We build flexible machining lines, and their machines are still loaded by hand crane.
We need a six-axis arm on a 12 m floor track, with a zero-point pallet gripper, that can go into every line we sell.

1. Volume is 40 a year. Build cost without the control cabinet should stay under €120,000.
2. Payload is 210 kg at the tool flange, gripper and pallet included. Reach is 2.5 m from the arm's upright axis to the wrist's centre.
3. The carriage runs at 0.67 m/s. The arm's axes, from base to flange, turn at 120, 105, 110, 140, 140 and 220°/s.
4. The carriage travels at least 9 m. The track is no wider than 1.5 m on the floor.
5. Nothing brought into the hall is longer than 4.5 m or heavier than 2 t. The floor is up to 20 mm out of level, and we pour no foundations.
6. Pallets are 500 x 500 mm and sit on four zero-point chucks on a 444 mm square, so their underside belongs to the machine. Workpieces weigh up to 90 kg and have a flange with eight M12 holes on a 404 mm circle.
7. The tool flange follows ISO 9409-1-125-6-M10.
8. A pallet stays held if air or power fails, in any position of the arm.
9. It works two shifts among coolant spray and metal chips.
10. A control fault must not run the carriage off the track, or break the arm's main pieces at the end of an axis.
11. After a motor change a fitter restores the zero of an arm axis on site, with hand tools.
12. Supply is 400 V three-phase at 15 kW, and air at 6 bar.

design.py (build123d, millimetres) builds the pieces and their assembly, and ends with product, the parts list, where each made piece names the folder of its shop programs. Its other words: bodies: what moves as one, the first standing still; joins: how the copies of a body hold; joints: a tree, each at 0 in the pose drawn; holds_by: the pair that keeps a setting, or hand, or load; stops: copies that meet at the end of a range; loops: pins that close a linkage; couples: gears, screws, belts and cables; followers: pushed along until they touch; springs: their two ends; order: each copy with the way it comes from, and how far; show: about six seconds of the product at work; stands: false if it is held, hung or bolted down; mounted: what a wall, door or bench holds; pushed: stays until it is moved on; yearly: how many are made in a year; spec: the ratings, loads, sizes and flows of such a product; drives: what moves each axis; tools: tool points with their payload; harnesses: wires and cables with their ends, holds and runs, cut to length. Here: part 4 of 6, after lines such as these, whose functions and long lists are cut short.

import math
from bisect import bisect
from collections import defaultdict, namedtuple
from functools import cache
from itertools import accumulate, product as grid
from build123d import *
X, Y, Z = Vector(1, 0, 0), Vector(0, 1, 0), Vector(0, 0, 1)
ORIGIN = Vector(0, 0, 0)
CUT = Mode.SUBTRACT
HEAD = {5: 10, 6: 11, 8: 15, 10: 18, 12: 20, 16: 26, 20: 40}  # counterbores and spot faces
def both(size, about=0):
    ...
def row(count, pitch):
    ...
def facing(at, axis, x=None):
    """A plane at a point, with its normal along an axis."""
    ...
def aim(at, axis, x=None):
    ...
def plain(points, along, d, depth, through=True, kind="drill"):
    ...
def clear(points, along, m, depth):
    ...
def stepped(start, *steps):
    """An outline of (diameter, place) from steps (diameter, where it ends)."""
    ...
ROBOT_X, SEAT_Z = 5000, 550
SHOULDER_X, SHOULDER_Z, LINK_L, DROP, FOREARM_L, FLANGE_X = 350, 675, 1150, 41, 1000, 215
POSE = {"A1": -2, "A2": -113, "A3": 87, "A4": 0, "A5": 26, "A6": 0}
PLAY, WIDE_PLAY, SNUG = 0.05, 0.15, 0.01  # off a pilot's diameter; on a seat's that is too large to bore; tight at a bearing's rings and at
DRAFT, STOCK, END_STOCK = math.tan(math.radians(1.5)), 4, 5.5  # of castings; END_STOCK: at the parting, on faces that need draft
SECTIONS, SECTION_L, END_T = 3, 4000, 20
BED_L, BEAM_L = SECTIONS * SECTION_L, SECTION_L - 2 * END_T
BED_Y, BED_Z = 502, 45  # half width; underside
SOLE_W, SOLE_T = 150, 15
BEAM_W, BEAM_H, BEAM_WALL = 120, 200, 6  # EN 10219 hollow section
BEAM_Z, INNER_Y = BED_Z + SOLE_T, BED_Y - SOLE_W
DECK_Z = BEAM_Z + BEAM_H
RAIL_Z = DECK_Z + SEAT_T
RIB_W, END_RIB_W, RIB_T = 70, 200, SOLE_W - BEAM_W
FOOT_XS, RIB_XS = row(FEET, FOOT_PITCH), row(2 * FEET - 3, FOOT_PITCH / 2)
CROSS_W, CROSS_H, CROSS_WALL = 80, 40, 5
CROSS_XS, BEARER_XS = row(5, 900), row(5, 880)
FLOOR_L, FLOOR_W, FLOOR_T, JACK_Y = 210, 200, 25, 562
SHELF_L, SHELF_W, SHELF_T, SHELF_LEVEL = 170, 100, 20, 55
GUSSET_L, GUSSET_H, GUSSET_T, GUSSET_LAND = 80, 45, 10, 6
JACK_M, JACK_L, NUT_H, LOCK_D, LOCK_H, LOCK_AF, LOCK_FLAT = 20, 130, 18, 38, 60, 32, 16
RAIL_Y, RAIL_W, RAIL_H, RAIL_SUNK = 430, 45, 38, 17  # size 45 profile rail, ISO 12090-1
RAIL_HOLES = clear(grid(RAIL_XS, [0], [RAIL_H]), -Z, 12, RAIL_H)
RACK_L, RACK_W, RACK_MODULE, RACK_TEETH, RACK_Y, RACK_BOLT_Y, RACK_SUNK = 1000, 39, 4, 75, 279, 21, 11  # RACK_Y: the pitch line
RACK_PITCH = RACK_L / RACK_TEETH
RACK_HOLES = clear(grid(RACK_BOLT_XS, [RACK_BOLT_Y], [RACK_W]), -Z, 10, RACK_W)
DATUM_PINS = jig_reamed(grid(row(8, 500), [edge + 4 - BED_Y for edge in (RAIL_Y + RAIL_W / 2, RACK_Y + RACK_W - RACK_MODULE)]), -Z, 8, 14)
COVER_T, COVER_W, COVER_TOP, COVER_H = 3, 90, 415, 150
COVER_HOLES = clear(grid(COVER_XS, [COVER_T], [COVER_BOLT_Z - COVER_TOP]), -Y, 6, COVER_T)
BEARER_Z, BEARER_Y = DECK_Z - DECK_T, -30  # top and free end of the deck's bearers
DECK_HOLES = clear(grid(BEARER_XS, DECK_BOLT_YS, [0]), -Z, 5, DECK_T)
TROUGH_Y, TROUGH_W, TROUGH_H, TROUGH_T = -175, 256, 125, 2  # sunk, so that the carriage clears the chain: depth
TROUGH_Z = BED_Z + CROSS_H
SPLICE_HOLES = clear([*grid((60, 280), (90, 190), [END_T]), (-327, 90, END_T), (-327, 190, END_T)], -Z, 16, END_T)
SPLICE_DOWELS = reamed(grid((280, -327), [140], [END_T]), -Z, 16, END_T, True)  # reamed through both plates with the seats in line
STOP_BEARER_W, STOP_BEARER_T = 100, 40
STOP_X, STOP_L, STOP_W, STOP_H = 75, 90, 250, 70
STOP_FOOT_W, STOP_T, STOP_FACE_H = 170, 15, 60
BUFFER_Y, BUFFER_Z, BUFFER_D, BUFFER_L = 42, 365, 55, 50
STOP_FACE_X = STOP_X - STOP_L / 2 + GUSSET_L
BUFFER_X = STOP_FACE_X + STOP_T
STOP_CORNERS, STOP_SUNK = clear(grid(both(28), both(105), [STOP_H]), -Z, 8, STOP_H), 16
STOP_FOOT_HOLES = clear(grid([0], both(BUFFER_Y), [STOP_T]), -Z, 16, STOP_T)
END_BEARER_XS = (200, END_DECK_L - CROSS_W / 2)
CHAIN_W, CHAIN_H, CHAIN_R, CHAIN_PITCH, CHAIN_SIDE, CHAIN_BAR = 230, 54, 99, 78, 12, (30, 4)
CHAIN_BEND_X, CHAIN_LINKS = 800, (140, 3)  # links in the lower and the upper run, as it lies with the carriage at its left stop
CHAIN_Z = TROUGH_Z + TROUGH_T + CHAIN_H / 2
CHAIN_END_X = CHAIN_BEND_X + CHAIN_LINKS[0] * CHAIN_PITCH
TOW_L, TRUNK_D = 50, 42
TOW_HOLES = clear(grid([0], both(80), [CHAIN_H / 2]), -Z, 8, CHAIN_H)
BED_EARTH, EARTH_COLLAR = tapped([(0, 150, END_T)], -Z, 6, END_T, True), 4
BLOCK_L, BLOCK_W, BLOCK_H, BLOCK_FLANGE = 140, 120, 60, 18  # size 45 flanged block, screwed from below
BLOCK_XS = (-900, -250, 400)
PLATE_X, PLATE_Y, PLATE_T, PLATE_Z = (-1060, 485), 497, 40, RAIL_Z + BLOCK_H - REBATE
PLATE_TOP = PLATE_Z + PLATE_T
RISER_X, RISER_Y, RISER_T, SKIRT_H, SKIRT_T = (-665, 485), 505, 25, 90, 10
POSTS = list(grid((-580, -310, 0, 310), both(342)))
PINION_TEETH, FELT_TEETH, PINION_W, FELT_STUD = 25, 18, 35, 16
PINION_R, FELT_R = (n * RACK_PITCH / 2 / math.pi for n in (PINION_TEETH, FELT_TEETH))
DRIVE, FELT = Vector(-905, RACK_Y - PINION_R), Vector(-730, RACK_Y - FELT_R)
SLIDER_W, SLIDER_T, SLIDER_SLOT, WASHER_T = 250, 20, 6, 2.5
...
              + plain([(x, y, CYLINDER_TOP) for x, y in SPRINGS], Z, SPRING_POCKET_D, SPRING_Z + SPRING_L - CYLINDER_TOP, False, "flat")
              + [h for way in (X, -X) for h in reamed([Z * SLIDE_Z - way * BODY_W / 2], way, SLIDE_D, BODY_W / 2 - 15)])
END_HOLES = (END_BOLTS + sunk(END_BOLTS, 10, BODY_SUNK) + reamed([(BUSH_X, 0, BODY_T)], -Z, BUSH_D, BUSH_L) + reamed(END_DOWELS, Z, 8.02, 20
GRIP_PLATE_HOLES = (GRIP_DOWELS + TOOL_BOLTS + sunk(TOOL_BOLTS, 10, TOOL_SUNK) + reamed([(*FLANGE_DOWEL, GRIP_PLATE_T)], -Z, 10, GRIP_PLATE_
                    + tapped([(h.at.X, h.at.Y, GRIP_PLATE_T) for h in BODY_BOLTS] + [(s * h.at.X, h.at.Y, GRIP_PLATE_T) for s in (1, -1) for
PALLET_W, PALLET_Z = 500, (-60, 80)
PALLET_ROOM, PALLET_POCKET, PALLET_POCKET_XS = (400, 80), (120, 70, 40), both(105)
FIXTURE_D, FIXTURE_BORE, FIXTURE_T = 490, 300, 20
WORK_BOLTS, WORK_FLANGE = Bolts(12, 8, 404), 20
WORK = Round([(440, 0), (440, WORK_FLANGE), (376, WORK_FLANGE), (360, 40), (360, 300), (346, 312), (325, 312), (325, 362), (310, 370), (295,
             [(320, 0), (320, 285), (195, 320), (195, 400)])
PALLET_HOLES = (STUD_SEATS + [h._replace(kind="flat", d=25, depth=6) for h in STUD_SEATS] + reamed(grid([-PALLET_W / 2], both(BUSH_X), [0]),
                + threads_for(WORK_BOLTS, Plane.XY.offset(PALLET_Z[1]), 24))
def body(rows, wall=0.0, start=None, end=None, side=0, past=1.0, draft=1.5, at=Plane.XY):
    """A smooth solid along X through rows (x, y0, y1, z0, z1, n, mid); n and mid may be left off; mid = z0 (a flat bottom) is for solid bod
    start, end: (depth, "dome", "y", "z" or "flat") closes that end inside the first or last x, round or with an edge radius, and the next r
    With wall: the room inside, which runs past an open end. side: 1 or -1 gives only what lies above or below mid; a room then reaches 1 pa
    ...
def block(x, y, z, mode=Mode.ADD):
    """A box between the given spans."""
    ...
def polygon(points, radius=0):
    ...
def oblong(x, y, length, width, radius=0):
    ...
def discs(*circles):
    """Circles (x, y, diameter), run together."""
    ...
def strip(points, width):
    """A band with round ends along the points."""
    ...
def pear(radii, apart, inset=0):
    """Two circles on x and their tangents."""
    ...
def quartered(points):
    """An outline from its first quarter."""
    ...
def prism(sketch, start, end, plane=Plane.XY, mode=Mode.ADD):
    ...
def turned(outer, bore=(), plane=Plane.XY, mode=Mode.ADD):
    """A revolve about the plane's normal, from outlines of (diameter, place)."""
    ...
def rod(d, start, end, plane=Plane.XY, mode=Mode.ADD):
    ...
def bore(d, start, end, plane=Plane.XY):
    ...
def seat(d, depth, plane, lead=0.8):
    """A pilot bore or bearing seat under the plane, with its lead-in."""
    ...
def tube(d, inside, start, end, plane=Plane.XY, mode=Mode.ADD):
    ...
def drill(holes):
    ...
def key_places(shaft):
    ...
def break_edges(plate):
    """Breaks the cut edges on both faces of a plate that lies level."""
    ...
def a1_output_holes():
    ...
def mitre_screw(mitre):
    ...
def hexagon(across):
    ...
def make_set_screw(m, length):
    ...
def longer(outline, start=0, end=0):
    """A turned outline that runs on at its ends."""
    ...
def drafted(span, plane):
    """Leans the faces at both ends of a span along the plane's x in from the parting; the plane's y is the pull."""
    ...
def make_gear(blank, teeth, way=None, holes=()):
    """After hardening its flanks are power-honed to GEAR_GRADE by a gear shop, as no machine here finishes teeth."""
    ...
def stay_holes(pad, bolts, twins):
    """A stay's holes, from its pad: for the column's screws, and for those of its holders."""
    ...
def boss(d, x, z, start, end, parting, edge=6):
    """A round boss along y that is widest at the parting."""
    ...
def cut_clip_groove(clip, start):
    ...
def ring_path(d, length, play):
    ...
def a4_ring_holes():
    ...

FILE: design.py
# ---------------------------------------------------------------- pieces: wrist

@cache
def wrist_housing_outside():
    with BuildPart() as outside:
        rod(WRIST_FLANGE_D, *both(2 * WRIST_FLANGE_T, WRIST_X), facing(ORIGIN, X))
        block(both(FOREARM_L), both(WRIST_FLATS / 2), both(WRIST_FLANGE_D), Mode.INTERSECT)
        drafted((WRIST_X - END_STOCK, WRIST_X + WRIST_FLANGE_T + STOCK), Plane.XY)
        add(body(NECK_ROWS, at=Plane.XZ))
        boss(HEAD_D, 0, 0, -HEAD_Y, JOINT_FACE.origin.Y + STOCK, 0, 1)
        turned([(A5_UNIT.d, -HEAD_Y - STOCK), (A5_UNIT.d + 1.5, HEAD_FLANGE_Y)], plane=facing(ORIGIN, Y))
    return outside.part


@cache
def wrist_housing_core():
    with BuildPart() as core:
        turned(stepped(-HEAD_Y - STOCK, HEAD_ROOM, (BEARINGS["1910"][1] - 2 * STOCK, JOINT_FACE.origin.Y + STOCK)), plane=facing(ORIGIN, Y))
        rod(NECK_BORE, WRIST_X - 2 * STOCK, HEAD_D / 2 + 3, facing(ORIGIN, X))
    return core.part


def make_wrist_housing():
    with BuildPart() as housing:
        add(wrist_housing_outside())
        add(wrist_housing_core(), mode=CUT)
        for face in (facing(X * WRIST_X, -X), A5_SEAT, JOINT_FACE):
            bore(A5_UNIT.d + 10, 0, 2 * STOCK, face)
        tube(WRIST_FLANGE_D + 10, A4_UNIT.out.circle - HEAD[10], WRIST_X + WRIST_FLANGE_T, WRIST_X + WRIST_FLANGE_T + 10, facing(ORIGIN, X), CUT)  # under the screws' heads
        seat(A4_UNIT.spigot, SPIGOT_H, facing(X * WRIST_X, -X))
        seat(*HOUSINGS["6906"], NECK_SEAT)
        seat(A5_UNIT.pilot, A5_UNIT.back + 1, A5_SEAT)
        seat(HOUSINGS["1910"][0], JOINT_SEAT, JOINT_FACE)
        turned(stepped(NECK_SEAL_X, (NECK_SEAL[1], -BIG_MITRE.back - BEARINGS["6906"][2]), (HOUSINGS["6906"][0], PEEP_X - 8), (PEEP_D, PEEP_X), (PEEP_D + 18, A5_UNIT.d)), plane=facing(ORIGIN, X), mode=CUT)
        drill(WRIST_HOLES + HEAD_PLUGS + GAUGE_SEATS["Wrist housing"])
    return housing.part


def make_line_post():
    with BuildPart() as post:
        prism(hexagon(10), 0, LINE_POST_L)
        rod(6, -10, 0)
        bore(6, LINE_POST_L - 10, LINE_POST_L)
    return post.part


def make_sealing_cap():
    with BuildPart() as cap:
        turned(stepped(0, (PEEP_D + PUSH_FIT, 8)), stepped(0, (PEEP_D - 6, 6)))
    return cap.part


def nose_pad():
    """Carries the side plate; it is widest at the parting."""
    (long, high), deep = NOSE_SIZE, NOSE_Y - SIDE_Y + STOCK
    with BuildPart() as pad:
        prism(oblong(NOSE_X, 0, long, high, NOSE_R), -NOSE_Y, deep - NOSE_Y, Plane.XZ)
        drafted((SIDE_Y - STOCK, NOSE_Y), Plane.YZ)
        drafted(both(long / 2, NOSE_X), Plane.XZ)
    return pad.part


def relieve_cone(wall=0):
    """A flat on the cone, which clears the flange of the A5 reducer."""
    x, y = NOSE_X - NOSE_SIZE[0] / 2 + wall, HEAD_FLANGE_Y + 3 + wall
    loft([Plane.XY.offset(z) * oblong(x - 25 + abs(z) * DRAFT, y - 50 + abs(z) * DRAFT, 50, 100) for z in (-100, 0, 100)], ruled=True, mode=CUT)


@cache
def swing_frame_outside():
    with BuildPart() as outside:
        prism(pear(CHEEK_R, CROSS_X), CHEEK_Y[0] - 1, CHEEK_Y[1] + 2 * STOCK, facing(ORIGIN, Y))
        fillet(outside.edges().group_by(Axis.Y)[0], CHEEK_BEVEL)
        drafted((CHEEK_Y[0], CHEEK_Y[1] + END_STOCK), Plane.YZ)
        turned([(0, SWING_CONE[0][1] - 1), *longer(SWING_CONE, end=2 * STOCK)], plane=facing(ORIGIN, X))
        drafted((-2 * CHEEK_R[0], A6_SEAT.origin.X + END_STOCK), Plane.XZ)
        rod(SLEEVE_D + 16, SLEEVE_Y[0], CHEEK_FLOOR, facing(X * CROSS_X, Y))
        relieve_cone()
        add(nose_pad())
    return outside.part


def cheek_pocket():
    return strip([(0, 0), (CROSS_X, 0)], CHEEK_POCKET)


def cheek_room():
    return pear((CHEEK_ROOM_D / 2, CHEEK_POCKET / 2 - STOCK), CROSS_X)


@cache
def swing_frame_core():
    with BuildPart() as core:
        turned(longer(SWING_ROOM, end=2 * STOCK), plane=facing(ORIGIN, X))
        relieve_cone(8)
        bore(SLEEVE_D + 14, SLEEVE_Y[0] + 2, CHEEK_FLOOR, facing(X * CROSS_X, Y))
        prism(cheek_room(), CHEEK_FLOOR + STOCK, CHEEK_Y[1] + 2 * STOCK, facing(ORIGIN, Y))
        for x, start in ((0, CHEEK_Y[0] - 2), (CROSS_X, 0)):
            rod(SLEEVE_D - 2 * STOCK, start, CHEEK_Y[1], facing(X * x, Y))
    return core.part


def make_swing_frame():
    with BuildPart() as frame:
        add(swing_frame_outside())
        add(swing_frame_core(), mode=CUT)
        block((-100, A6_SEAT.origin.X), (SIDE_Y, CHEEK_Y[1]), both(120), Mode.INTERSECT)
        seat(A6_UNIT.pilot, A6_UNIT.back + 1, A6_SEAT)
        prism(cheek_pocket(), CHEEK_FLOOR, CHEEK_Y[1], facing(ORIGIN, Y), CUT)
        for x in (0, CROSS_X):
            seat(SLEEVE_D, CHEEK_FLOOR - 15, facing((x, CHEEK_FLOOR, 0), Y))
        drill(SWING_HOLES + SLEEVE_THREADS + CONE_PLUGS + GAUGE_SEATS["Swing frame"])
    return frame.part


def side_outline():
    """A disc, and its tangents to the corners of the nose."""
    corner = Vector(NOSE_X + NOSE_SIZE[0] / 2, NOSE_SIZE[1] / 2)
    touch = (corner.normalized() * SIDE_R).rotate(Axis.Z, math.degrees(math.acos(SIDE_R / corner.length)))
    with BuildSketch() as sketch:
        with BuildLine():
            back = ThreePointArc(touch, (-SIDE_R, 0), (touch.X, -touch.Y))
            Polyline(back @ 1, (corner.X, -corner.Y), corner, back @ 0)
        make_face()
        fillet(sketch.vertices().group_by(Axis.X)[-1], NOSE_R)
    return sketch.sketch


def make_side_plate():
    with BuildPart() as plate:
        prism(side_outline(), 0, SIDE_T)
        chamfer(plate.edges().group_by(Axis.Z)[-1], SIDE_EDGE)
        seat(A5_UNIT.spigot, SPIGOT_H, facing(ORIGIN, -Z))
        drill(SIDE_HOLES)
    return plate.part


def make_side_cover():
    with BuildPart() as cover:
        rod(DISC_D, 0, SHEET_T)
        drill(DISC_HOLES)
    return cover.part


def make_cheek_lid():
    with BuildPart() as lid:
        prism(pear(CHEEK_R, CROSS_X, 1), 0, LID_T)
        drill(LID_HOLES + LID_THREAD + LID_PLUGS)
    return lid.part


def make_bearing_sleeve():
    with BuildPart() as sleeve:
        turned(*SLEEVE)
        drill(SLEEVE_HOLES)
    return sleeve.part


def make_cheek_gear():
    return make_gear(CHEEK_GEAR, CHEEK_TEETH, keyway(CROSS_SHAFT.d, SHORT_KEY))


def make_idler():
    return make_gear(IDLER, IDLER_TEETH)


def make_idler_pin():
    with BuildPart() as pin:
        turned(*IDLER_PIN)
        cut_clip_groove(CLIP_15, IDLER_GROOVE)
    return pin.part


# ---------------------------------------------------------------- pieces: gripper and pallet

def make_a6_ring_stator():
    with BuildPart() as stator:
        turned(stepped(1, (A6_RING_D[0], A6_RING_L - 1)), [(d, min(max(z, 1), A6_RING_L - 1)) for d, z in ring_path(A6_RING_D[1], A6_RING_L, 0)])
        block((A6_RING_D[0] / 2 - 15, 122), both(50), (1, 12))  # ports
        for y in both(A6_RING_D[0] / 2 - 4):
            rod(6, A6_UNIT.flange - A6_UNIT.face - 6, 1, facing(Y * y, Z))  # torque pin
    return stator.part


def make_a6_ring_rotor():
    with BuildPart() as rotor:
        turned([*stepped(-6, (FLANGE_PILOT - PLAY, 0)), *ring_path(A6_RING_D[1], A6_RING_L, 0.1), *stepped(A6_RING_L, (FLANGE_PILOT - PLAY, A6_RING_L + GRIP_PLATE_T - 1))])
        drill(clear([(x, y, A6_RING_L) for x, y in TOOL_BOLT_POINTS], -Z, 10, A6_RING_L) + plain([(*FLANGE_DOWEL, A6_RING_L)], -Z, 10.2, A6_RING_L))  # the pin passes clear, and locates in the flange
    return rotor.part


def gripper_outline():
    return quartered([(GRIP_W / 2, GRIP_H / 2 - GRIP_CORNER), (GRIP_W / 2 - GRIP_CORNER, GRIP_H / 2)])


def line_channel():
    return strip([(0, 20), (0, GRIP_H / 2 + 10)], CHANNEL_W)


def make_gripper_plate():
    with BuildPart() as plate:
        prism(polygon(gripper_outline()), 0, GRIP_PLATE_T)
        bore(FLANGE_PILOT, 0, GRIP_PLATE_T)
        prism(line_channel(), CHANNEL_FLOOR, GRIP_PLATE_T, mode=CUT)
        drill(GRIP_PLATE_HOLES)
    return plate.part


def tongues():
    return [oblong(side * sum(TONGUE_X) / 2, 0, TONGUE_X[1] - TONGUE_X[0], TONGUE_T, TONGUE_R) for side in (1, -1)]


def tongue_pockets():
    return [strip([(side * (TONGUE_X[0] + 6.5), 0), (side * (TONGUE_X[1] - 6.5), 0)], TONGUE_POCKET) for side in (1, -1)]


def cylinder_outline(grow=0):
    return strip([(x, 0) for x in CYLINDER_XS], CYLINDER_D + 2 * grow)


def make_coupling_body():
    with BuildPart() as housing:
        block(both(BODY_W / 2), both(GRIP_H / 2), (CYLINDER_COVER_T, BODY_T))
        prism(cylinder_outline(), CYLINDER_COVER_T, CYLINDER_TOP, mode=CUT)
        chamfer(housing.faces().sort_by(Axis.Z)[0].inner_wires()[0].edges(), CORD / 2)
        for pocket in tongue_pockets():
            prism(pocket, CYLINDER_TOP, TONGUE_ROOM_Z, mode=CUT)
        bore(STUD_D + 1, STUD_ROOM_Z, BODY_T)
        seat(CENTRE_RING_D, CENTRE_RING_T, Plane.XY.offset(BODY_T))
        for x, y in PADS:
            seat(PAD_D, PAD_T - PAD_PROUD, facing((x, y, BODY_T), Z))
        drill(BODY_HOLES)
    return housing.part


def end_block_outline():
    return polygon([(max(x, BODY_W / 2), y) for x, y in gripper_outline() if x > -GRIP_W / 2])


def make_end_block():
    with BuildPart() as end:
        prism(end_block_outline(), 0, BODY_T)
        drill(END_HOLES)
    return end.part


def oval_band(inner, outer):
    with BuildSketch() as band:
        add(cylinder_outline(outer))
        add(cylinder_outline(inner), mode=CUT)
    return band.sketch


def air_room():
    """Leaves two lands for the piston."""
    with BuildSketch() as room:
        add(cylinder_outline(AIR_ROOM))
        add(discs(*((x, 0, 30) for x in CYLINDER_XS)), mode=CUT)
    return room.sketch


def make_cylinder_cover():
    wide, deep = CORD_GROOVE
    with BuildPart() as cover:
        block(both(BODY_W / 2), both(GRIP_H / 2), (0, CYLINDER_COVER_T))
        prism(air_room(), CYLINDER_COVER_T - AIR_ROOM_DEEP, CYLINDER_COVER_T, mode=CUT)
        prism(oval_band(*both(wide / 2, COVER_SEAL)), CYLINDER_COVER_T - deep, CYLINDER_COVER_T, mode=CUT)
        drill(CYLINDER_COVER_HOLES)
    return cover.part


def make_oval_seal(grow):
    path = cylinder_outline(grow).wire()
    with BuildPart() as ring:
        sweep(Plane(path @ 0, z_dir=path % 0) * discs((0, 0, CORD)), path)
    return ring.part


def cam_slots():
    """A straight mouth, the wedge and the fast part; nearly all the play lies on the opening side, where the mouth runs on to the working place."""
    shut, knee = -RESERVE * LOCK_TRAVEL / LOCK_STROKE, (LOCK_TRAVEL, LOCK_STROKE)
    closing = [(shut, -ROLLER_D), (shut, -RESERVE), knee, (SLIDE_TRAVEL + SLOT_PLAY * 3 / 4, STROKE)]
    opening = [(shut, -ROLLER_D), (shut, 0), knee]
    slot = lambda side, path: strip([(side * (DRIVE_PIN_X + x - SLOT_PLAY / 3), SLIDE_Z - z) for x, z in path], ROLLER_D + SLOT_PLAY)
    return [slot(side, closing) + slot(side, opening) for side in (1, -1)]


def make_piston():
    with BuildPart() as piston:
        prism(cylinder_outline(-PISTON_GAP), *PISTON_Z)
        prism(oval_band(-CORD_GROOVE[1], 1), *both(CORD_GROOVE[0] / 2, PISTON_SEAL_Z), mode=CUT)
        drill(SPRING_SEATS)
        for tongue in tongues():
            prism(tongue, PISTON_Z[1], TONGUE_TOP)
        for slot in cam_slots():
            prism(slot, *both(TONGUE_T), Plane.XZ, CUT)
    return piston.part


def slide_slit():
    return oblong(sum(SLIT_X) / 2, 0, SLIT_X[1] - SLIT_X[0], SLIT_W, JAW_R)


def jaw_notch():
    """What is cut from a slide's tip, up to its flat flank."""
    flank = [(JAW_Z - SLIDE_Z - (x - SLIDE_X[0]) * WEDGE, x) for x in (5, JAW_X)]
    return polygon([*flank, (-SLIDE_D, JAW_X), (-SLIDE_D, 5)], JAW_R)


def make_clamping_slide():
    with BuildPart() as slide:
        turned(*SLIDE)
        tube(SLIDE_D, WAIST_D, *WAIST_X, mode=CUT)
        for x in SLIDE_SEAL_XS:
            tube(SLIDE_D, SLIDE_GROOVE[0], *both(SLIDE_GROOVE[1] / 2, x), mode=CUT)
        drill(SLIDE_HOLE)
        prism(jaw_notch(), *both(SLIDE_D), Plane.XZ, CUT)
        prism(slide_slit(), *both(SLIDE_D), facing(ORIGIN, X), CUT)
    return slide.part


def make_cam_roller():
    with BuildPart() as roller:
        tube(ROLLER_D, DRIVE_PIN_D + PLAY, *both(TONGUE_T / 2))
    return roller.part


def make_turned(size):
    with BuildPart() as piece:
        turned(*size)
    return piece.part


def make_taper_ring():
    return make_turned(CENTRE_RING)


def make_pad():
    with BuildPart() as pad:
        turned(*PAD)
        drill(PAD_HOLES)
    return pad.part


def make_nozzle():
    with BuildPart() as nozzle:
        add(make_set_screw(5, 5))
        bore(NOZZLE_D, -5, 0)
    return nozzle.part


def make_breather():
    with BuildPart() as breather:
        rod(10, -7, 0)
        prism(hexagon(14), 0, 7)
        bore(6, -7, 5)
        bore(3, *both(8), facing(Z * 3, Y))
    return breather.part


def make_bush():
    return make_turned(BUSH)


def make_pull_stud():
    with BuildPart() as stud:
        turned(*STUD)
        drill(STUD_THREAD)
    return stud.part


def make_pallet_stud():
    with BuildPart() as stud:
        turned(*STUD)
        drill(STUD_HOLE)
    return stud.part


def make_clamp_spring():
    with BuildPart() as spring:
        tube(SPRING_D, SPRING_D - 2 * SPRING_WIRE, 0, SPRING_L)
    return spring.part


def make_slide_sensor():
    with BuildPart() as sensor:
        turned(stepped(-SENSOR_L, (SENSOR_D - PLAY, 6)))
    return sensor.part


def make_pallet_sensor():
    with BuildPart() as sensor:
        block(both(SENSOR_D / 2), (0, SENSOR_D), (-SEAT_SENSOR_L, 0))
        drill(SEAT_SENSOR_HOLES)
    return sensor.part


def make_push_fitting(m):
    with BuildPart() as fitting:
        turned(stepped(-m, (m, 0), (m + 5, 16)), stepped(-m, (2.5, 16)))
    return fitting.part


def pallet_pockets():
    return [oblong(x, sum(PALLET_Z) / 2, *PALLET_POCKET[:2], 10) for x in PALLET_POCKET_XS]


def make_pallet():
    with BuildPart() as pallet:
        block(both(PALLET_W / 2), both(PALLET_W / 2), PALLET_Z)
        prism(oblong(0, 0, PALLET_ROOM[0], PALLET_ROOM[0], 40), PALLET_Z[0], PALLET_Z[0] + PALLET_ROOM[1], mode=CUT)
        for pocket, side in grid(pallet_pockets(), (1, -1)):
            prism(pocket, *sorted((side * PALLET_W / 2, side * (PALLET_W / 2 - PALLET_POCKET[2]))), Plane.XZ, CUT)
        drill(PALLET_HOLES)
    return pallet.part


def make_fixture_ring():
    with BuildPart() as ring:
        tube(FIXTURE_D, FIXTURE_BORE, 0, FIXTURE_T)
        break_edges(ring)
        drill(holes_for(WORK_BOLTS, Plane.XY.offset(FIXTURE_T), FIXTURE_T))
    return ring.part


def make_workpiece():
    with BuildPart() as work:
        turned(*WORK)
        with BuildSketch(Plane.XY.offset(WORK_FLANGE)):
            with PolarLocations(192, 4, 45):
                RectangleRounded(40, 24, 5)
        extrude(amount=270)
        drill(holes_for(WORK_BOLTS, Plane.XY.offset(WORK_FLANGE), WORK_FLANGE))
    return work.part



CARRIAGE = Pos(ROBOT_X, 0, 0)
BASE = CARRIAGE * Pos(0, 0, SEAT_Z)
BOX = BASE * Pos(BOX_X, 0, BOX_Z)
COLUMN = BASE * Rot(0, 0, POSE["A1"])
BRACKET = BASE * aim(X * TRAIL_X, X, Y)
TRAIL = BRACKET * Pos(0, TRAIL_Z, BRACKET_T + 0.5) * Rot(0, 0, -TRAIL_SWING)
LINK = COLUMN * Pos(SHOULDER) * Rot(0, POSE["A2"], 0)
ARM = LINK * Pos(LINK_L, 0, 0) * Rot(0, POSE["A3"], 0)
KBOX = ARM * Pos(0, 0, KBOX_Z)
WRIST = ARM * Pos(FOREARM_L, 0, -DROP) * Rot(POSE["A4"], 0, 0)
SWING = WRIST * Rot(0, POSE["A5"], 0)
FLANGE = SWING * Rot(POSE["A6"], 0, 0) * aim(X * FLANGE_X, X, Y)
GRIPPER = FLANGE * Pos(0, 0, A6_RING_L + GRIP_PLATE_T)
PALLET = GRIPPER * aim(Z * (BODY_T + PAD_PROUD + PALLET_W / 2), Y, Z)


def spot(frame, *point):
    return (frame * Pos(Vector(*point))).position


def way(frame, *direction):
    return (spot(frame, *direction) - frame.position).normalized()


BALANCER_FOOT, BALANCER_EYE = spot(COLUMN, ANCHOR.X, BALANCER_Y, ANCHOR.Z), spot(LINK, CRANK.X, BALANCER_Y, CRANK.Z)
BALANCER_L = (BALANCER_EYE - BALANCER_FOOT).length
BALANCER = aim(BALANCER_FOOT, (BALANCER_EYE - BALANCER_FOOT).normalized(), (BALANCER_EYE - BALANCER_FOOT).cross(way(COLUMN, Y)))

# ---------------------------------------------------------------- every copy, in the order of assembly
# Cap screws are 12.9, and every screw gets threadlocker. The spur gears of A4 and A5 (14.8 m/s) dip in oil ISO VG 68, which half fills their chamber: 0.17 bar when warm.
# The gear rooms of A1, wrist head, cheek and swing frame are filled to three quarters with the reducers' fluid grease, NLGI 00, each through one of two plugs: 0.25 bar when warm,
# and the shaft seals bear 0.5. The motor plate, the cheek's lid and the screw plugs are bedded in liquid gasket, and so is the column on the A1 reducer's output,
# with a closed bead between the gear room and the bolts; none of these is listed among the joins

AT, BODIES, JOINS, STEPS = defaultdict(list), defaultdict(list), [], [[]]
HERE, ROUND_ABOUT = Location(), Rot(0, 0, 180)


def place(piece, body, *places):
    """Copies of a piece on a body; gives their names."""
    names = [f"{piece}-{len(AT[piece]) + k + 1}" for k in range(len(places))]
    AT[piece] += places
    BODIES[body] += names
    return names


def step(names, side=Z, travel=100):
    STEPS[-1].append({"put": list(names), **({"path": side} if isinstance(side, list) else {"from": side, "travel": travel})})
    return names


def put(piece, body, places, side=None, travel=100):
    """Places copies and fits them in one step, along their own z unless a side is given."""
    places = places if isinstance(places, list) else [places]
    return step(place(piece, body, *places), side or way(places[0], Z), travel)


def screws(m, length, body, frame, holes, sunk_by=0, kind="Screw", reach=0, about=None):
    """reach: how deep they lie beside other pieces; about: they come in sideways, toward this point."""
    places = [frame * aim(h.at + h.along * sunk_by, -h.along, Plane(ORIGIN, z_dir=h.along).x_dir) for h in holes]
    piece, travel = f"{kind} M{m}x{length}", length + sunk_by + reach + 2
    if about is None:
        return put(piece, body, places, travel=travel)
    for at in places:
        put(piece, body, at, [way(at, Z) * travel, (at.position - spot(frame, about)).normalized() * 120])


def join(how, these, those):
    JOINS.extend([a, b, how] for a, b in zip(these, those * len(these) if len(those) == 1 else those))


def aside():
    STEPS.append([])


def bring(group, side=Z, travel=200):
    steps = STEPS.pop()
    STEPS[-1].append({"group": group, "steps": steps})
    step([f"@{group}"], side, travel)


def o_ring(seal, body, at):
    return put("O-ring {}x{}".format(*seal), body, at * Pos(0, 0, 0.4 * seal[1]), travel=20)


def bearing(number, inner_body, outer_body, at, side=None, travel=40):
    inner, outer = place(f"Bearing {number} inner", inner_body, at), place(f"Bearing {number} outer", outer_body, at)
    step(inner + outer, side or way(at, Z), travel)
    return inner, outer


MOTORS, UNITS, TIES = {}, {}, {}


def servo(axis, size, body, at, key=None, carries=None, travel=200):
    """A motor on its seat; key: where its shaft's key points; carries: fits what sits on its shaft."""
    kind, rotor_at = "Large servo" if size is BIG else "Small servo", aim(at.position, way(at, Z), key) if key else at
    o_ring(size.seal, body, at)
    aside()
    parts = {part: place(f"{kind} {part}", body, at)[0] for part in ("stator", "brake", "encoder")}
    parts["rotor"] = place(f"{kind} rotor", f"{axis} rotor", rotor_at)[0]
    step(parts.values())
    if carries:
        carries(rotor_at)
    bring(f"{axis} motor", way(at, Z), travel)
    screws(size.bolts.m, 35 if size is BIG else 25, body, at, motor_holes(size), reach=size.length)
    MOTORS[axis] = {**parts, "at": at, "size": size, "body": body}


def reducer(axis, kind, unit, at, bodies, length, output=None, key=None):
    """A reducer on its seat; bodies: of its case, its output and its input; output: where that stands, if it is turned."""
    o_ring(unit.seal, bodies[0], at)
    places = (at, output or at, aim(at.position, way(at, Z), key) if key else at)
    parts = {part: place(f"{kind} reducer {part}", body, p)[0] for part, body, p in zip(("case", "output", "input"), bodies, places)}
    step(parts.values(), way(at, Z), 120)
    screws(unit.case.m, length, bodies[0], at, case_holes(unit), unit.sunk)
    UNITS[axis] = parts


def mastering_bushes(piece, body):
    for h in GAUGE_SEATS[piece]:
        join("press", put("Mastering bush", body, AT[piece][0] * Plane(h.at + h.along * h.depth, z_dir=-h.along).location, travel=20), [f"{piece}-1"])


def screw_plugs(body, frame, holes, sunk_by=0):
    for h in holes:
        screws(10, 10, body, frame, [h], sunk_by, "Screw plug")


def shaft_seal(size, body, at, seat_in, side=None, travel=20):
    join("press", put("Shaft seal {}x{}x{}".format(*size), body, at, side, travel), seat_in)


def diamond_pin(body, frame, points, z, out):
    """In the second of two holes, with its lands across the line between them."""
    first, second = (Vector(x, y, z) for x, y in points)
    return put("Diamond pin", body, frame * aim(second, out, out.cross(second - first).normalized()), travel=20)

def axis_stops(body, at, casting):
    """The block with both buffers of A2 or A3."""
    join("press", put("Shear dowel", body, [at * Pos(h.at.X, h.at.Y, -35) for h in WEDGE_DOWELS], travel=45), casting)
    aside()
    put("Buffer block", body, at)
    for face in CUSHION_SEATS:
        put("Axis buffer", body, at * face.location, travel=15)
    bring(f"{body}'s buffers", way(at, Z), 40)
    screws(16, 50, body, at, WEDGE_BOLTS, WEDGE_SUNK)


def fit_keys(size, body, at, shaft, places, side=None):
    join("press", put(f"Key {size.key.width}x{size.key.length}", body, [at * Pos(size.d / 2 - size.key.sunk, 0, z) for z in places], side or way(at, X), 20), shaft)


def keyed(piece, size, body, at, count=2):
    """A shaft with a key at each end, or at its first."""
    shaft = put(piece, body, at)
    fit_keys(size, body, at, shaft, key_places(size)[:count])
    return shaft


def mitre_gear(size, body, at, side):
    """A mitre gear on its key or flats, fixed by a set screw."""
    gear = put(("Large" if size is BIG_MITRE else "Small") + " mitre gear", body, at, side)
    put("Set screw M5x5", body, at * aim((0, -min(size.bore, MITRE_FLATS) / 2 - 5, mitre_screw(size)[0].at.Z), -Y), travel=10)
    return gear


def bed_section(k):
    """One welded section (MAG fillet welds), with its trough."""
    at = Pos((k + 0.5) * SECTION_L, 0, 0)
    aside()
    members = put("Cross member", "bed", [at * Pos(x, 0, BED_Z + CROSS_H / 2) for x in CROSS_XS])
    beams = []
    for side, top in ((at, "Rack seat"), (at * ROUND_ABOUT, "Rail seat")):
        out = way(side, Y)
        sole = put("Sole", "bed", side * Pos(0, BED_Y - SOLE_W / 2, BED_Z + SOLE_T / 2), out)
        beam = put("Side beam", "bed", side * Pos(0, INNER_Y + BEAM_W / 2, BEAM_Z + BEAM_H / 2), out)
        flat = put(top, "bed", side * Pos(0, BED_Y, RAIL_Z))
        rib_at = lambda x: side * Pos(x, BED_Y - RIB_T / 2, BEAM_Z + BEAM_H / 2)
        ribs, ends = put("Rib", "bed", [*map(rib_at, RIB_XS)], out), put("End rib", "bed", [*map(rib_at, both((BEAM_L - END_RIB_W) / 2))], out)
        shelves = put("Foot shelf", "bed", [side * Pos(x, BED_Y, SHELF_LEVEL) for x in FOOT_XS], out)
        backs = put("Foot back", "bed", [side * Pos(x, BED_Y, SHELF_LEVEL + SHELF_T) for x in FOOT_XS], out)
        for x in both((SHELF_L - GUSSET_T) / 2):
            gussets = put("Gusset", "bed", [side * aim((foot + x - GUSSET_T / 2, BED_Y, SHELF_LEVEL + SHELF_T), X, Y) for foot in FOOT_XS], out)
            join("weld", 2 * gussets, shelves + backs)
        join("weld", members + shelves, sole)
        join("weld", sole + flat + ribs + ends, beam)
        join("weld", shelves + backs, 2 * [ends[0], *ribs[1::2], ends[1]])
        join("weld", backs, shelves)
        beams += beam
    join("weld", put("Deck bearer", "bed", [at * Pos(x, 0, BEARER_Z) for x in BEARER_XS], -Y), beams[:1])
    for angle in put("Chain trough", "bed", [at * Pos(0, TROUGH_Y, TROUGH_Z) * turn for turn in (HERE, ROUND_ABOUT)], X, SECTION_L):
        join("weld", members, [angle])
    for end, last, piece in ((HERE, 0, "End plate"), (ROUND_ABOUT, SECTIONS - 1, "Feed plate")):
        outward = way(end, -X)
        if k == last:
            bearer = put("Stop bearer", "bed", at * end * Pos(-BEAM_L / 2, 0, DECK_Z), outward, 150)
            join("weld", beams, bearer)
            if k == 0:
                deck_at = Pos(END_T + STOP_BEARER_W, 0, BEARER_Z)
                arms = put("End bearer", "bed", [deck_at * Pos(x, 0) for x in END_BEARER_XS])
                join("weld", arms, beams[1:])
                join("weld", arms + bearer, put("End deck", "bed", deck_at, X))
        plate = put(piece if k == last else "Splice plate", "bed", at * aim(outward * (BEAM_L + END_T) / 2 - X * END_T / 2, X, Y), outward)
        join("weld", beams + (bearer if k == last else []), plate)
    bring(f"section {k + 1}", Z, 300)
    return at


def track():
    sections = [Pos((k + 0.5) * SECTION_L, 0, 0) for k in range(SECTIONS)]
    sides = [at * turn for at in sections for turn in (HERE, ROUND_ABOUT)]
    feet = [side * Pos(x, JACK_Y, 0) for side in sides for x in FOOT_XS]
    plates = put("Floor plate", "bed", feet)
    join("glue", put("Jack stud", "bed", [at * Pos(0, 0, JACK_L) for at in feet]), plates)  # screwed in with stud locker
    put("Nut M20", "bed", [at * Pos(0, 0, SHELF_LEVEL - NUT_H) for at in feet], Z, 120)
    for k in range(SECTIONS):
        bed_section(k)
    put("Lock nut", "bed", [at * Pos(0, 0, SHELF_LEVEL + SHELF_T) for at in feet])
    for k in range(1, SECTIONS):
        at = aim(X * k * SECTION_L, X, Y)
        join("press", put("Dowel 16x40", "bed", [at * Pos(h.at - Z * 2 * END_T) for h in SPLICE_DOWELS], travel=45), [f"Splice plate-{2 * k}"])
        screws(16, 60, "bed", at, SPLICE_HOLES)
        put("Nut M16", "bed", [at * aim(h.at - Z * 2 * END_T, -Z, Y) for h in SPLICE_HOLES], travel=30)
    for at, piece in zip(sections, ("Left deck", "Deck", "Right deck")):
        put(piece, "bed", at * Pos(0, 0, DECK_Z))
        screws(5, 10, "bed", at * Pos(0, 0, DECK_Z), DECK_HOLES, kind="Button screw")
    for k, at in enumerate(AT["Rack seat"], 1):
        join("press", put("Dowel 8x20", "bed", [at * Pos(h.at - Z * (h.depth - 1)) for h in DATUM_PINS], travel=20), [f"Rack seat-{k}"])
    on_bed = lambda at, holes: [h for h in holes if 0 < spot(at, h.at).X < BED_L]
    for y, x in grid((RAIL_Y, -RAIL_Y), range(0, BED_L + 1, SECTION_L)):
        at = Pos(x, y, RAIL_Z) * (ROUND_ABOUT if x == BED_L else HERE)
        put("Guide rail" if 0 < x < BED_L else "End rail", "bed", at)
        screws(12, 40, "bed", at, on_bed(at, RAIL_HOLES), RAIL_SUNK)
    for x in range(0, BED_L + 1, RACK_L):
        at = Pos(x, RACK_Y, RAIL_Z)
        put({0: "Left end rack", BED_L: "Right end rack"}.get(x, "Rack"), "bed", at, [Z * 0.5, -Y * 50, Z * 100])
        screws(10, 45, "bed", at, on_bed(at, RACK_HOLES), RACK_SUNK)
    for at in [Pos(x, 0, RAIL_Z) for x in CAM_XS]:
        put("Limit cam", "bed", at)
        screws(6, 20, "bed", at, CAM_HOLES)
    anchor = Pos(CHAIN_END_X + TOW_L / 2, TROUGH_Y, CHAIN_Z)
    step(place("Chain bracket", "bed", anchor) + place("Energy chain", "bed", Pos(CHAIN_BEND_X, TROUGH_Y, CHAIN_Z + CHAIN_R)), Z, 300)
    screws(8, 65, "bed", anchor, TOW_HOLES)
    put("Nut M8", "bed", [anchor * aim((0, h.at.Y, -CHAIN_H / 2 - TROUGH_T), -Z) for h in TOW_HOLES], travel=20)
    feed = AT["Feed plate"][0]
    join("press", put("Grommet", "bed", feed * Pos(TROUGH_Y, CHAIN_Z, END_T), travel=30), ["Feed plate-1"])
    put("Earth stud", "bed", feed * Pos(BED_EARTH[0].at), travel=20)
    carriage()
    for end in (HERE, Pos(BED_L, 0, 0) * ROUND_ABOUT):
        at = end * Pos(STOP_X, 0, DECK_Z + STOP_H)
        put("Stop block", "bed", end * Pos(STOP_X, 0, DECK_Z))
        screws(8, 70, "bed", AT["Stop block"][-1], STOP_CORNERS, STOP_SUNK)
        aside()
        foot = put("Stop foot", "bed", at)
        face = put("Stop face", "bed", at * aim((STOP_FACE_X - STOP_X, 0, STOP_T), X, Y), Z)
        ribs = put("Stop gusset", "bed", [at * aim((STOP_FACE_X - STOP_X, y - GUSSET_T / 2, STOP_T), Y, -X) for y in row(3, (STOP_FOOT_W - GUSSET_T) / 2)], Z)
        join("weld", face + ribs, foot)
        join("weld", ribs, face)
        bring(f"stop {len(AT['Stop foot'])}")
        screws(16, 110, "bed", at, STOP_FOOT_HOLES)
        put("Buffer", "bed", [end * aim((BUFFER_X, y, BUFFER_Z), X) for y in both(BUFFER_Y)], travel=30)
    for at in [side * Pos(0, BED_Y, COVER_TOP) for side in sides]:
        put("Rail cover", "bed", at, way(at, Y), 150)
        screws(6, 12, "bed", at, COVER_HOLES, kind="Button screw")


def in_rack(centre, radius):
    """A wheel's place, with a tooth in one of the rack's gaps."""
    off = (ROBOT_X + centre.X) % RACK_PITCH
    return CARRIAGE * Pos(centre.X, centre.Y, RAIL_Z + RACK_W / 2) * Rot(0, 0, 90 + math.degrees(off / radius))


def carriage():
    plate, top = CARRIAGE * Pos(0, 0, PLATE_Z), CARRIAGE * Pos(0, 0, SEAT_Z - RISER_T)
    aside()
    deck = put("Carriage plate", "carriage", plate)
    put("Oil distributor", "carriage", plate * Pos(DISTRIBUTOR + Z * PLATE_T))
    screws(6, 30, "carriage", AT["Oil distributor"][0], DISTRIBUTOR_HOLES)
    put("Oil elbow", "carriage", [plate * aim(port, Z, X if port.X < RISER_X[0] else Y * -math.copysign(1, port.Y)) for port in BLOCK_PORTS], travel=10)
    for name, side in (("near", -1), ("far", 1)):
        TIES[name] = put("Tie mount", "carriage", [plate * Pos(x, side * y, PLATE_T) * Rot(0, 0, side * heading) for x, y, heading in OIL_TIES], travel=20)
    aside()
    riser = put("Riser top", "carriage", top)
    posts = put("Riser post", "carriage", [CARRIAGE * Pos(x, y, PLATE_TOP) for x, y in POSTS], -Z)
    sides = put("Riser side", "carriage", [top * Pos(sum(RISER_X) / 2, y, -SKIRT_H / 2) for y in both(RISER_Y - SKIRT_T / 2)], -Z)
    ends = put("Riser end", "carriage", [top * Pos(x, 0, -SKIRT_H / 2) * Rot(0, 0, 90) for x in (RISER_X[0] + SKIRT_T / 2, RISER_X[1] - SKIRT_T / 2)], -Z)
    join("weld", posts + sides + ends, riser)
    bring("riser")
    for at in (aim(DECK_PORT + Z * PLATE_T, Z), aim(DECK_PORT, -Z)):
        join("press", put("Grommet", "carriage", plate * at, travel=30), deck)
    screws(16, 65, "carriage", plate, PLATE_POST_HOLES)
    put("Tow pad", "carriage", plate * Pos(TOW.X, TOW.Y, -TOW_PAD), -Z)
    put("Chain bracket", "carriage", CARRIAGE * aim(TOW, -Z))
    screws(8, 70, "carriage", CARRIAGE * aim(TOW, -Z), TOW_HOLES)
    for at in SWITCHES:
        put("Overtravel switch", "carriage", plate * at, -Z)
        screws(5, 50, "carriage", plate * at, SWITCH_HOLES)
    TIES["plate"] = put("Tie mount", "carriage", [plate * aim(at, -Z) for at in PLATE_TIES], travel=20)
    put("Guide block", "carriage", [CARRIAGE * Pos(x, y, RAIL_Z) for x in BLOCK_XS for y in both(RAIL_Y)], -Z)
    screws(10, 40, "carriage", plate, [h._replace(at=h.at - Z * BLOCK_FLANGE) for h in PLATE_BLOCK_HOLES])
    bring("carriage", X, BED_L - ROBOT_X - PLATE_X[0] + 50)
    slider = CARRIAGE * Pos(DRIVE.X, DRIVE.Y, PLATE_TOP)
    box, pinion = slider * Pos(0, 0, SLIDER_T), in_rack(DRIVE, PINION_R)
    aside()
    put("Gearbox plate", "carriage", slider)
    motor = box * aim(Z * GEARBOX_H, Z, X)
    output = place("Gearbox output", "track pinion", aim(box.position, Z, way(pinion, X)))
    step(place("Gearbox case", "carriage", box) + output + place("Gearbox input", "track rotor", motor * Rot(180, 0, 0)), Z, 160)
    screws(12, 30, "carriage", box, GEARBOX_HOLES, about=Z * GEARBOX_FLANGE)
    put("Track pinion", "track pinion", pinion, -Z, 50)
    put("Pinion washer", "track pinion", pinion * aim(-Z * PINION_W / 2, -Z))
    put("Screw M12x30", "track pinion", pinion * aim(-Z * (PINION_W / 2 + END_WASHER_T), -Z))
    bring("track gearbox", [-Y * (SLIDER_SLOT + 3), Z * 150])
    put("Washer M12", "carriage", [slider * Pos(h.at) for h in SLIDER_SLOTS], travel=20)
    screws(12, 40, "carriage", slider * Pos(0, 0, WASHER_T), SLIDER_SLOTS)
    servo("track", BIG, "carriage", motor)
    step(place("Felt axle", "carriage", plate * Pos(FELT)) + place("Felt wheel", "felt wheel", in_rack(FELT, FELT_R)), -Z, 20)
    put("Oil fitting", "carriage", plate * Pos(FELT + Z * PLATE_T), travel=10)
    put("Lubricator", "carriage", CARRIAGE * Pos(OILER.X, OILER.Y, PLATE_TOP))
    screws(8, 70, "carriage", AT["Lubricator"][0], OILER_HOLES)


def pinion_on_shaft(axis, size, start, holes):
    def fit(rotor_at):
        put(f"{axis} pinion", f"{axis} rotor", rotor_at * start, way(rotor_at, -Z))
        put("Set screw M6x8", f"{axis} rotor", [rotor_at * start * aim((8 + keyway(size.shaft, size.key).to - 0.3, 0, h.at.Z), X) for h in holes], travel=15)
    return fit


def crown_half(piece, side):
    at = COLUMN * Pos(0, 0, GUIDE_Z[1])
    put(piece, "column", at, [way(at, Y) * side * 30, Z * 250])
    for h in CROWN_HOLES[side]:
        put("Button screw M5x12", "column", at * aim(h.at, -h.along, Z), [way(at, h.along) * -14, Z * 250])


def a1_stop():
    join("press", put("Shear dowel", "carriage", [BRACKET * Pos(h.at - Z * STOP_DOWEL_L) for h in BRACKET_DOWELS], travel=45), ["Base frame-1"])
    aside()
    bracket = put("Stop bracket", "carriage", BRACKET)
    join("weld", put("Stop abutment", "carriage", [BRACKET * at for at in ABUTMENTS], X), bracket)
    for at in ABUTMENTS:
        put("A1 buffer", "carriage", BRACKET * at, travel=15)
    bring("stop bracket", X, 80)
    screws(20, 55, "carriage", BRACKET, BRACKET_BOLTS)
    pivot = BRACKET * Pos(0, TRAIL_Z, BRACKET_T)
    put("Trailing stop", "trailing stop", TRAIL)
    put("Stop pivot", "carriage", pivot)
    put("Screw M20x100", "carriage", pivot * Pos(0, 0, PIVOT_L), travel=110)


def base_and_column():
    pins = put("Dowel 16x40", "carriage", BASE * Pos(*BASE_DOWELS[0], -20)) + put("Flat-sided pin", "carriage", BASE * Pos(*BASE_DOWELS[1]) * Rot(0, 0, -45))
    join("press", pins, ["Riser top-1"])
    put("Base clamp", "carriage", BASE * Pos(BASE_CLAMP.X, 0, 0))
    screws(8, 20, "carriage", AT["Base clamp"][0], BASE_CLAMP_HOLES)
    aside()
    put("Base frame", "carriage", BASE)
    mastering_bushes("Base frame", "carriage")
    reducer("A1", "A1", A1_UNIT, BASE * A1_SEAT.location, ("carriage", "column", "A1 centre gear"), 80, COLUMN * A1_SEAT.location, way(COLUMN * Rot(0, 0, 180 / CENTRE_TEETH.count), X))
    seal = put("O-ring {}x{}".format(*TUBE_SEAL), "column", COLUMN * A1_SEAT.offset(TUBE_SEAL_Z).location, -Z, 30)
    column = put("Column", "column", COLUMN)
    mastering_bushes("Column", "column")
    screw_plugs("column", COLUMN, COLUMN_PLUGS, 4)
    axis_stops("column", COLUMN * A2_SEAT.location, column)
    screws(16, 160, "column", COLUMN * A1_SEAT.location, a1_output_holes())
    bring("base")
    screws(20, 55, "carriage", BASE, BASE_BOLTS)
    a1_stop()
    aside()
    guide = put("Cable tube", "column", COLUMN * Pos(0, 0, GUIDE_Z[0]))
    join("press", put("Tube mouth", "column", AT["Cable tube"][0], -Z), guide)
    crown_half("Cable crown", 1)
    bring("cable tube", Z, 450)
    join("press", column + seal, guide)
    servo("A1", BIG, "column", COLUMN * A1_MOTOR.location, way(COLUMN, X), pinion_on_shaft("A1", BIG, Pos(0, 0, 1 - BIG.reach), A1_PINION_SCREW), 350)
    at = COLUMN * A2_SEAT.location
    reducer("A2", "Main", MAIN_UNIT, at, ("column", "link arm", "A2 rotor"), 45, LINK * Pos(-SHOULDER) * A2_SEAT.location)
    servo("A2", BIG, "column", at * aim(-Z * MAIN_UNIT.back, -Z, -X), way(at, X), travel=360)
    join("press", put("Balancer pin", "column", COLUMN * aim(ANCHOR, -Y)), column)
    for piece, pad, bolts, twins, below in (("Side stay", SIDE_PAD, SIDE_BOLTS, TWINS[2:], True), ("Tail stay", TAIL_PAD, TAIL_BOLTS, TWINS[:2], False)):
        own, holders = stay_holes(pad, bolts, twins)
        put(piece, "column", COLUMN * Pos(pad), travel=10)
        screws(10, 25, "column", COLUMN * Pos(pad), own)
        put("Twin holder", "column", [COLUMN * at for at in twins], Z if below else -Z, 20)
        screws(6, 16, "column", COLUMN * Pos(pad), [h._replace(at=h.at - Z * STAY_T, along=Z) for h in holders] if below else holders)
    step(place("Balancer cylinder", "balancer", BALANCER) + place("Balancer rod", "balancer rod", BALANCER), way(COLUMN, -Y), 50)
    put("Circlip 40", "column", COLUMN * aim(ANCHOR, -Y) * Pos(0, 0, PIN_GROOVE + 0.05), travel=10)


def link_arm():
    aside()
    link = put("Link arm", "link arm", LINK)
    join("press", put("Balancer pin", "link arm", LINK * aim(CRANK, Y)), link)
    mastering_bushes("Link arm", "link arm")
    put("Stop dog", "link arm", [LINK * dog.location for dog in DOGS], travel=30)
    put("Screw M20x70", "link arm", [LINK * dog.offset(DOG_FLOOR).location for dog in DOGS])
    bring("link arm", way(LINK, -Y), 60)
    screws(16, 50, "link arm", LINK, HUB_BOLTS[0])
    put("Circlip 40", "link arm", LINK * aim(CRANK, Y) * Pos(0, 0, PIN_GROOVE + 0.05), travel=10)
    arm()
    screws(16, 50, "link arm", LINK, HUB_BOLTS[1])
    for at in [LINK * plane.location for plane in CAP_SEATS]:
        put("Hub cap", "link arm", at, travel=130)
        screws(6, 12, "link arm", at, CAP_HOLES, kind="Button screw")
        put("Ring holder", "link arm", at * Pos(RING_X, 0, CAP_T))
        screws(5, 12, "link arm", at * Pos(RING_X, 0, CAP_T), RING_HOLES, kind="Button screw")
    holders = [LINK * aim((x, GUARD_PAD_Y, 0), -Y, out) for x, out in zip(GUARD_XS, (-X, X))]
    aside()
    put("Guard tube", "link arm", LINK * aim((GUARD_XS[0], GUARD_PAD_Y - GUARD_H, 0), X))
    for at in holders:
        put("Ball holder", "link arm", at, way(at, X), 40)
    bring("guard", way(LINK, -Y))
    for at in holders:
        screws(8, 20, "link arm", at, HOLDER_HOLES)


def on_axis(x, z=0):
    """A place on the line of the wrist's shafts, or z above it, with x up."""
    return ARM * aim(AXIS + Vector(x, 0, z), X)


def a3_shaft(rotor_at):
    """Fixed on the motor's shaft by a set screw; its far end floats in the reducer's socket."""
    line = ARM * A3_SEAT.location * aim(Z * (BIG.reach - MAIN_UNIT.back), -Z, X)
    muff = line * Pos(0, 0, A3_SHAFT_L - 85)
    aside()
    shaft = put("A3 shaft", "A3 rotor", line)
    for key, middle in A3_KEYS:
        join("press", put(f"Key {key.width}x{key.length}", "A3 rotor", line * Pos(BIG.shaft / 2 - key.sunk, 0, middle), way(line, X), 20), shaft)
    join("press", put("A3 coupling", "A3 rotor", muff), shaft)
    bring("A3 shaft", way(rotor_at, -Z), 70)
    put("Set screw M6x8", "A3 rotor", muff * aim((8 + keyway(BIG.shaft, BIG.key).to - 0.3, 0, A3_MUFF_SCREW[0].at.Z), X), travel=15)

def arm():
    back, ahead = way(ARM, -X), way(ARM, X)
    aside()
    housing = put("Arm", "arm", ARM)
    mastering_bushes("Arm", "arm")
    axis_stops("arm", ARM * A3_STOP.location, housing)
    at = ARM * A3_SEAT.location
    reducer("A3", "Main", MAIN_UNIT, at, ("arm", "link arm", "A3 rotor"), 45, LINK * Pos(LINK_L, 0, 0) * A3_SEAT.location)
    reducer("A4", "A4", A4_UNIT, ARM * A4_SEAT.location, ("arm", "wrist", "A4 shaft"), 60)
    ring = on_axis(ARM_FRONT + A4_UNIT.flange)
    step(place("A4 feed-through stator", "arm", ring) + place("A4 feed-through rotor", "wrist", ring), ahead)
    screws(5, 50, "arm", ring, a4_ring_holes(), 14)
    for out in A4_RING_WAYS:
        put("Set screw M6x8", "wrist", ring * aim(out * ((A4_UNIT.output - PLAY) / 2 + 8) + Z * A4_RING_SCREW_Z, out, Z), travel=30)
    shaft_seal(BULKHEAD_SEAL, "arm", on_axis(SEAL_BOSS[1] - BULKHEAD_SEAL[2] - 1), housing, back, 80)
    aside()
    shaft = keyed("A4 shaft", A4_SHAFT, "A4 shaft", on_axis(A4_SHAFT.start))
    aside()
    wheel = put("A4 wheel", "A4 shaft", on_axis(A4_WHEEL_X))
    retainer = ARM * aim(AXIS + X * A4_BEARING_X, -X)
    put("Bearing retainer", "arm", retainer, ahead)
    inner, _ = bearing("6812", "A4 shaft", "arm", on_axis(A4_BEARING_X), ahead, 70)
    put("Snap ring 60", "A4 shaft", on_axis(A4_WHEEL_X + A4_GROOVE + 0.05), travel=60)
    bring("A4 wheel", back, 50)
    join("press", inner + wheel, wheel + shaft)
    shaft_seal(HUB_SEAL, "A4 shaft", on_axis(A4_WHEEL_X + 1), wheel, back)
    bring("A4 shaft", back, 850)
    screws(5, 12, "arm", retainer, RETAINER_HOLES, kind="Button screw", reach=50)
    servo("A3", BIG, "arm", ARM * A3_MOTOR.location, way(at, X), a3_shaft, 300)
    aside()
    shaft = keyed("A5 shaft", A5_SHAFT, "A5 shaft", on_axis(A5_SHAFT.start), 1)
    shaft_seal(CUP_SEAL, "A5 shaft", on_axis(A5_SHAFT.end - CUP_SEAT_L - CUP_SEAL[2] - 0.5), shaft, ahead)
    join("press", put("Needle cup", "A5 shaft", on_axis(A5_SHAFT.end - CUP_SEAT_L), ahead, 20), shaft)
    wheel = put("A5 wheel", "A5 shaft", on_axis(A5_WHEEL_X), back)
    bring("A5 shaft", back, 1200)
    neck = wrist()
    from_the_side = [way(WRIST, X) * 42, way(WRIST, -Y) * 120]
    join("press", neck + wheel + mitre_gear(BIG_MITRE, "A5 shaft", WRIST * aim(ORIGIN, -X), from_the_side), shaft)
    plate_at = on_axis(MOTOR_X)
    pins = put("Dowel 8x20", "arm", plate_at * Pos(*MOTOR_PLATE_DOWELS[0], MOTOR_PLATE_T - 9), back)
    join("press", pins + diamond_pin("arm", plate_at, MOTOR_PLATE_DOWELS, MOTOR_PLATE_T, -Z), housing)
    aside()
    plate = put("Motor plate", "arm", plate_at)
    shaft_seal(STUB_SEAL, "arm", on_axis(ARM_REAR - FLOATING_SEAT[1] - STUB_SEAL[2] - 0.5), plate)
    inner, outer = bearing("6808", "A5 shaft", "arm", on_axis(ARM_REAR - BEARINGS["6808"][2]))
    join("press", outer + inner, plate + wheel)
    bring("motor plate", back)
    screws(8, 40, "arm", plate_at, MOTOR_PLATE_BOLTS)
    screw_plugs("arm", plate_at, OIL_PLUGS)
    aside()
    shaft = keyed("A6 shaft", A6_SHAFT, "A6 rotor", on_axis(A6_SHAFT.start), 1)
    join("press", put("A6 coupling", "A6 rotor", on_axis(DRIVER_X), back), shaft)
    put("Thrust bearing", "A6 rotor", on_axis(DRIVER_X + MUFF_L), ahead, 1200)
    for z in STEADY_ZS:
        join("press", put("Steady bearing", "A6 rotor", on_axis(A6_SHAFT.start + z), ahead, 1200 - z), shaft)
    bring("A6 shaft", back, 1250)
    put("Setting ring", "A5 shaft", on_axis(FOREARM_L - MITRE_RECESS[1]), ahead, 150)
    put("Thrust bearing", "A6 rotor", on_axis(FOREARM_L - SMALL_MITRE.back - THRUST_BEARING[2]), ahead, 150)
    fit_keys(A6_SHAFT, "A6 rotor", on_axis(A6_SHAFT.start), shaft, key_places(A6_SHAFT)[1:], [way(WRIST, Z) * 4, way(WRIST, X) * 130])
    join("press", put("Small mitre gear", "A6 rotor", WRIST * aim(ORIGIN, -X), ahead, 130), shaft)  # its own thrust keeps it on the thrust bearing
    hub = Rot(180, 0, 0) * Pos(0, 0, DRIVER_X - MOTOR_X)
    for axis, z in MOTOR_ZS.items():  # the A6 motor's shaft slides into the coupling, so each motor comes off by itself
        carries = None if axis == "A6" else pinion_on_shaft(axis, SMALL, hub, DRIVER_SCREW)
        servo(axis, SMALL, "arm", ARM * aim(AXIS + Vector(MOTOR_X, 0, z), -X, Y), way(ARM, Z), carries, 100)
    swing_frame()
    bring("arm", way(ARM, Y), 60)


def wrist():
    """Each bearing goes on the A5 shaft by its inner ring: the middle one before the housing, the front one after it."""
    middle = bearing("6906", "A5 shaft", "wrist", WRIST * aim(NECK_SEAT.origin, X), travel=280)
    housing = put("Wrist housing", "wrist", WRIST, way(WRIST, X), 290)
    screws(10, 40, "wrist", WRIST, WRIST_BOLTS, reach=25, about=X * (WRIST_X + WRIST_FLANGE_T))
    shaft_seal(NECK_SEAL, "wrist", WRIST * aim(X * NECK_SEAL_X, X), housing, travel=180)
    inner, outer = bearing("6906", "A5 shaft", "wrist", WRIST * aim(-X * BIG_MITRE.back, -X), way(WRIST, X), 180)
    join("press", outer + middle[1], housing)
    mastering_bushes("Wrist housing", "wrist")
    screw_plugs("wrist", WRIST, HEAD_PLUGS, 2)
    post = WRIST * aim(LINE_POST[0].at, Y)
    put("Line post", "wrist", post, travel=15)
    TIES["neck"] = put("Tie mount", "wrist", post * Pos(0, 0, LINE_POST_L), travel=20)
    return inner + middle[0]


def cross_shaft(x, body):
    """A sleeve with its two bearings, its shaft and its mitre gear is pressed home by its bare flange, and screwed down. The spur gear then drops on warm, and a screw holds it."""
    at, out = SWING * aim(X * x, Y) * Rot(0, 0, -POSE["A5"]), way(SWING, Y)
    aside()
    home = SWING * SLEEVE_PLANES[x].location
    sleeve = put("Bearing sleeve", "swing frame", home)
    rings = [bearing("6002", body, "swing frame", at * Pos(0, 0, y), side) for y, side in ((SLEEVE_Y[0], -out), (SLEEVE_Y[1] - BEARINGS["6002"][2], out))]
    shaft = keyed("Cross shaft", CROSS_SHAFT, body, at * Pos(0, 0, CROSS_SHAFT.start))
    mitre = mitre_gear(SMALL_MITRE, body, at, -out)
    join("press", [outer[0] for _, outer in rings], sleeve)
    join("press", [inner[0] for inner, _ in rings] + mitre, shaft)
    bring(body, out, 130)
    join("press", sleeve, ["Swing frame-1"])
    screws(SLEEVE_BOLTS.m, 12, "swing frame", home, SLEEVE_HOLES, kind="Button screw", reach=CHEEK_Y[1] - SLEEVE_Y[1])
    put("Cheek gear", body, at * Pos(0, 0, SLEEVE_Y[1]), travel=40)
    end = at * Pos(0, 0, SLEEVE_Y[1] + CHEEK_TEETH.end)
    put("Washer M5", body, end, travel=20)
    put("Button screw M5x12", body, end * Pos(0, 0, GEAR_WASHER[2]), travel=20)
    return sleeve
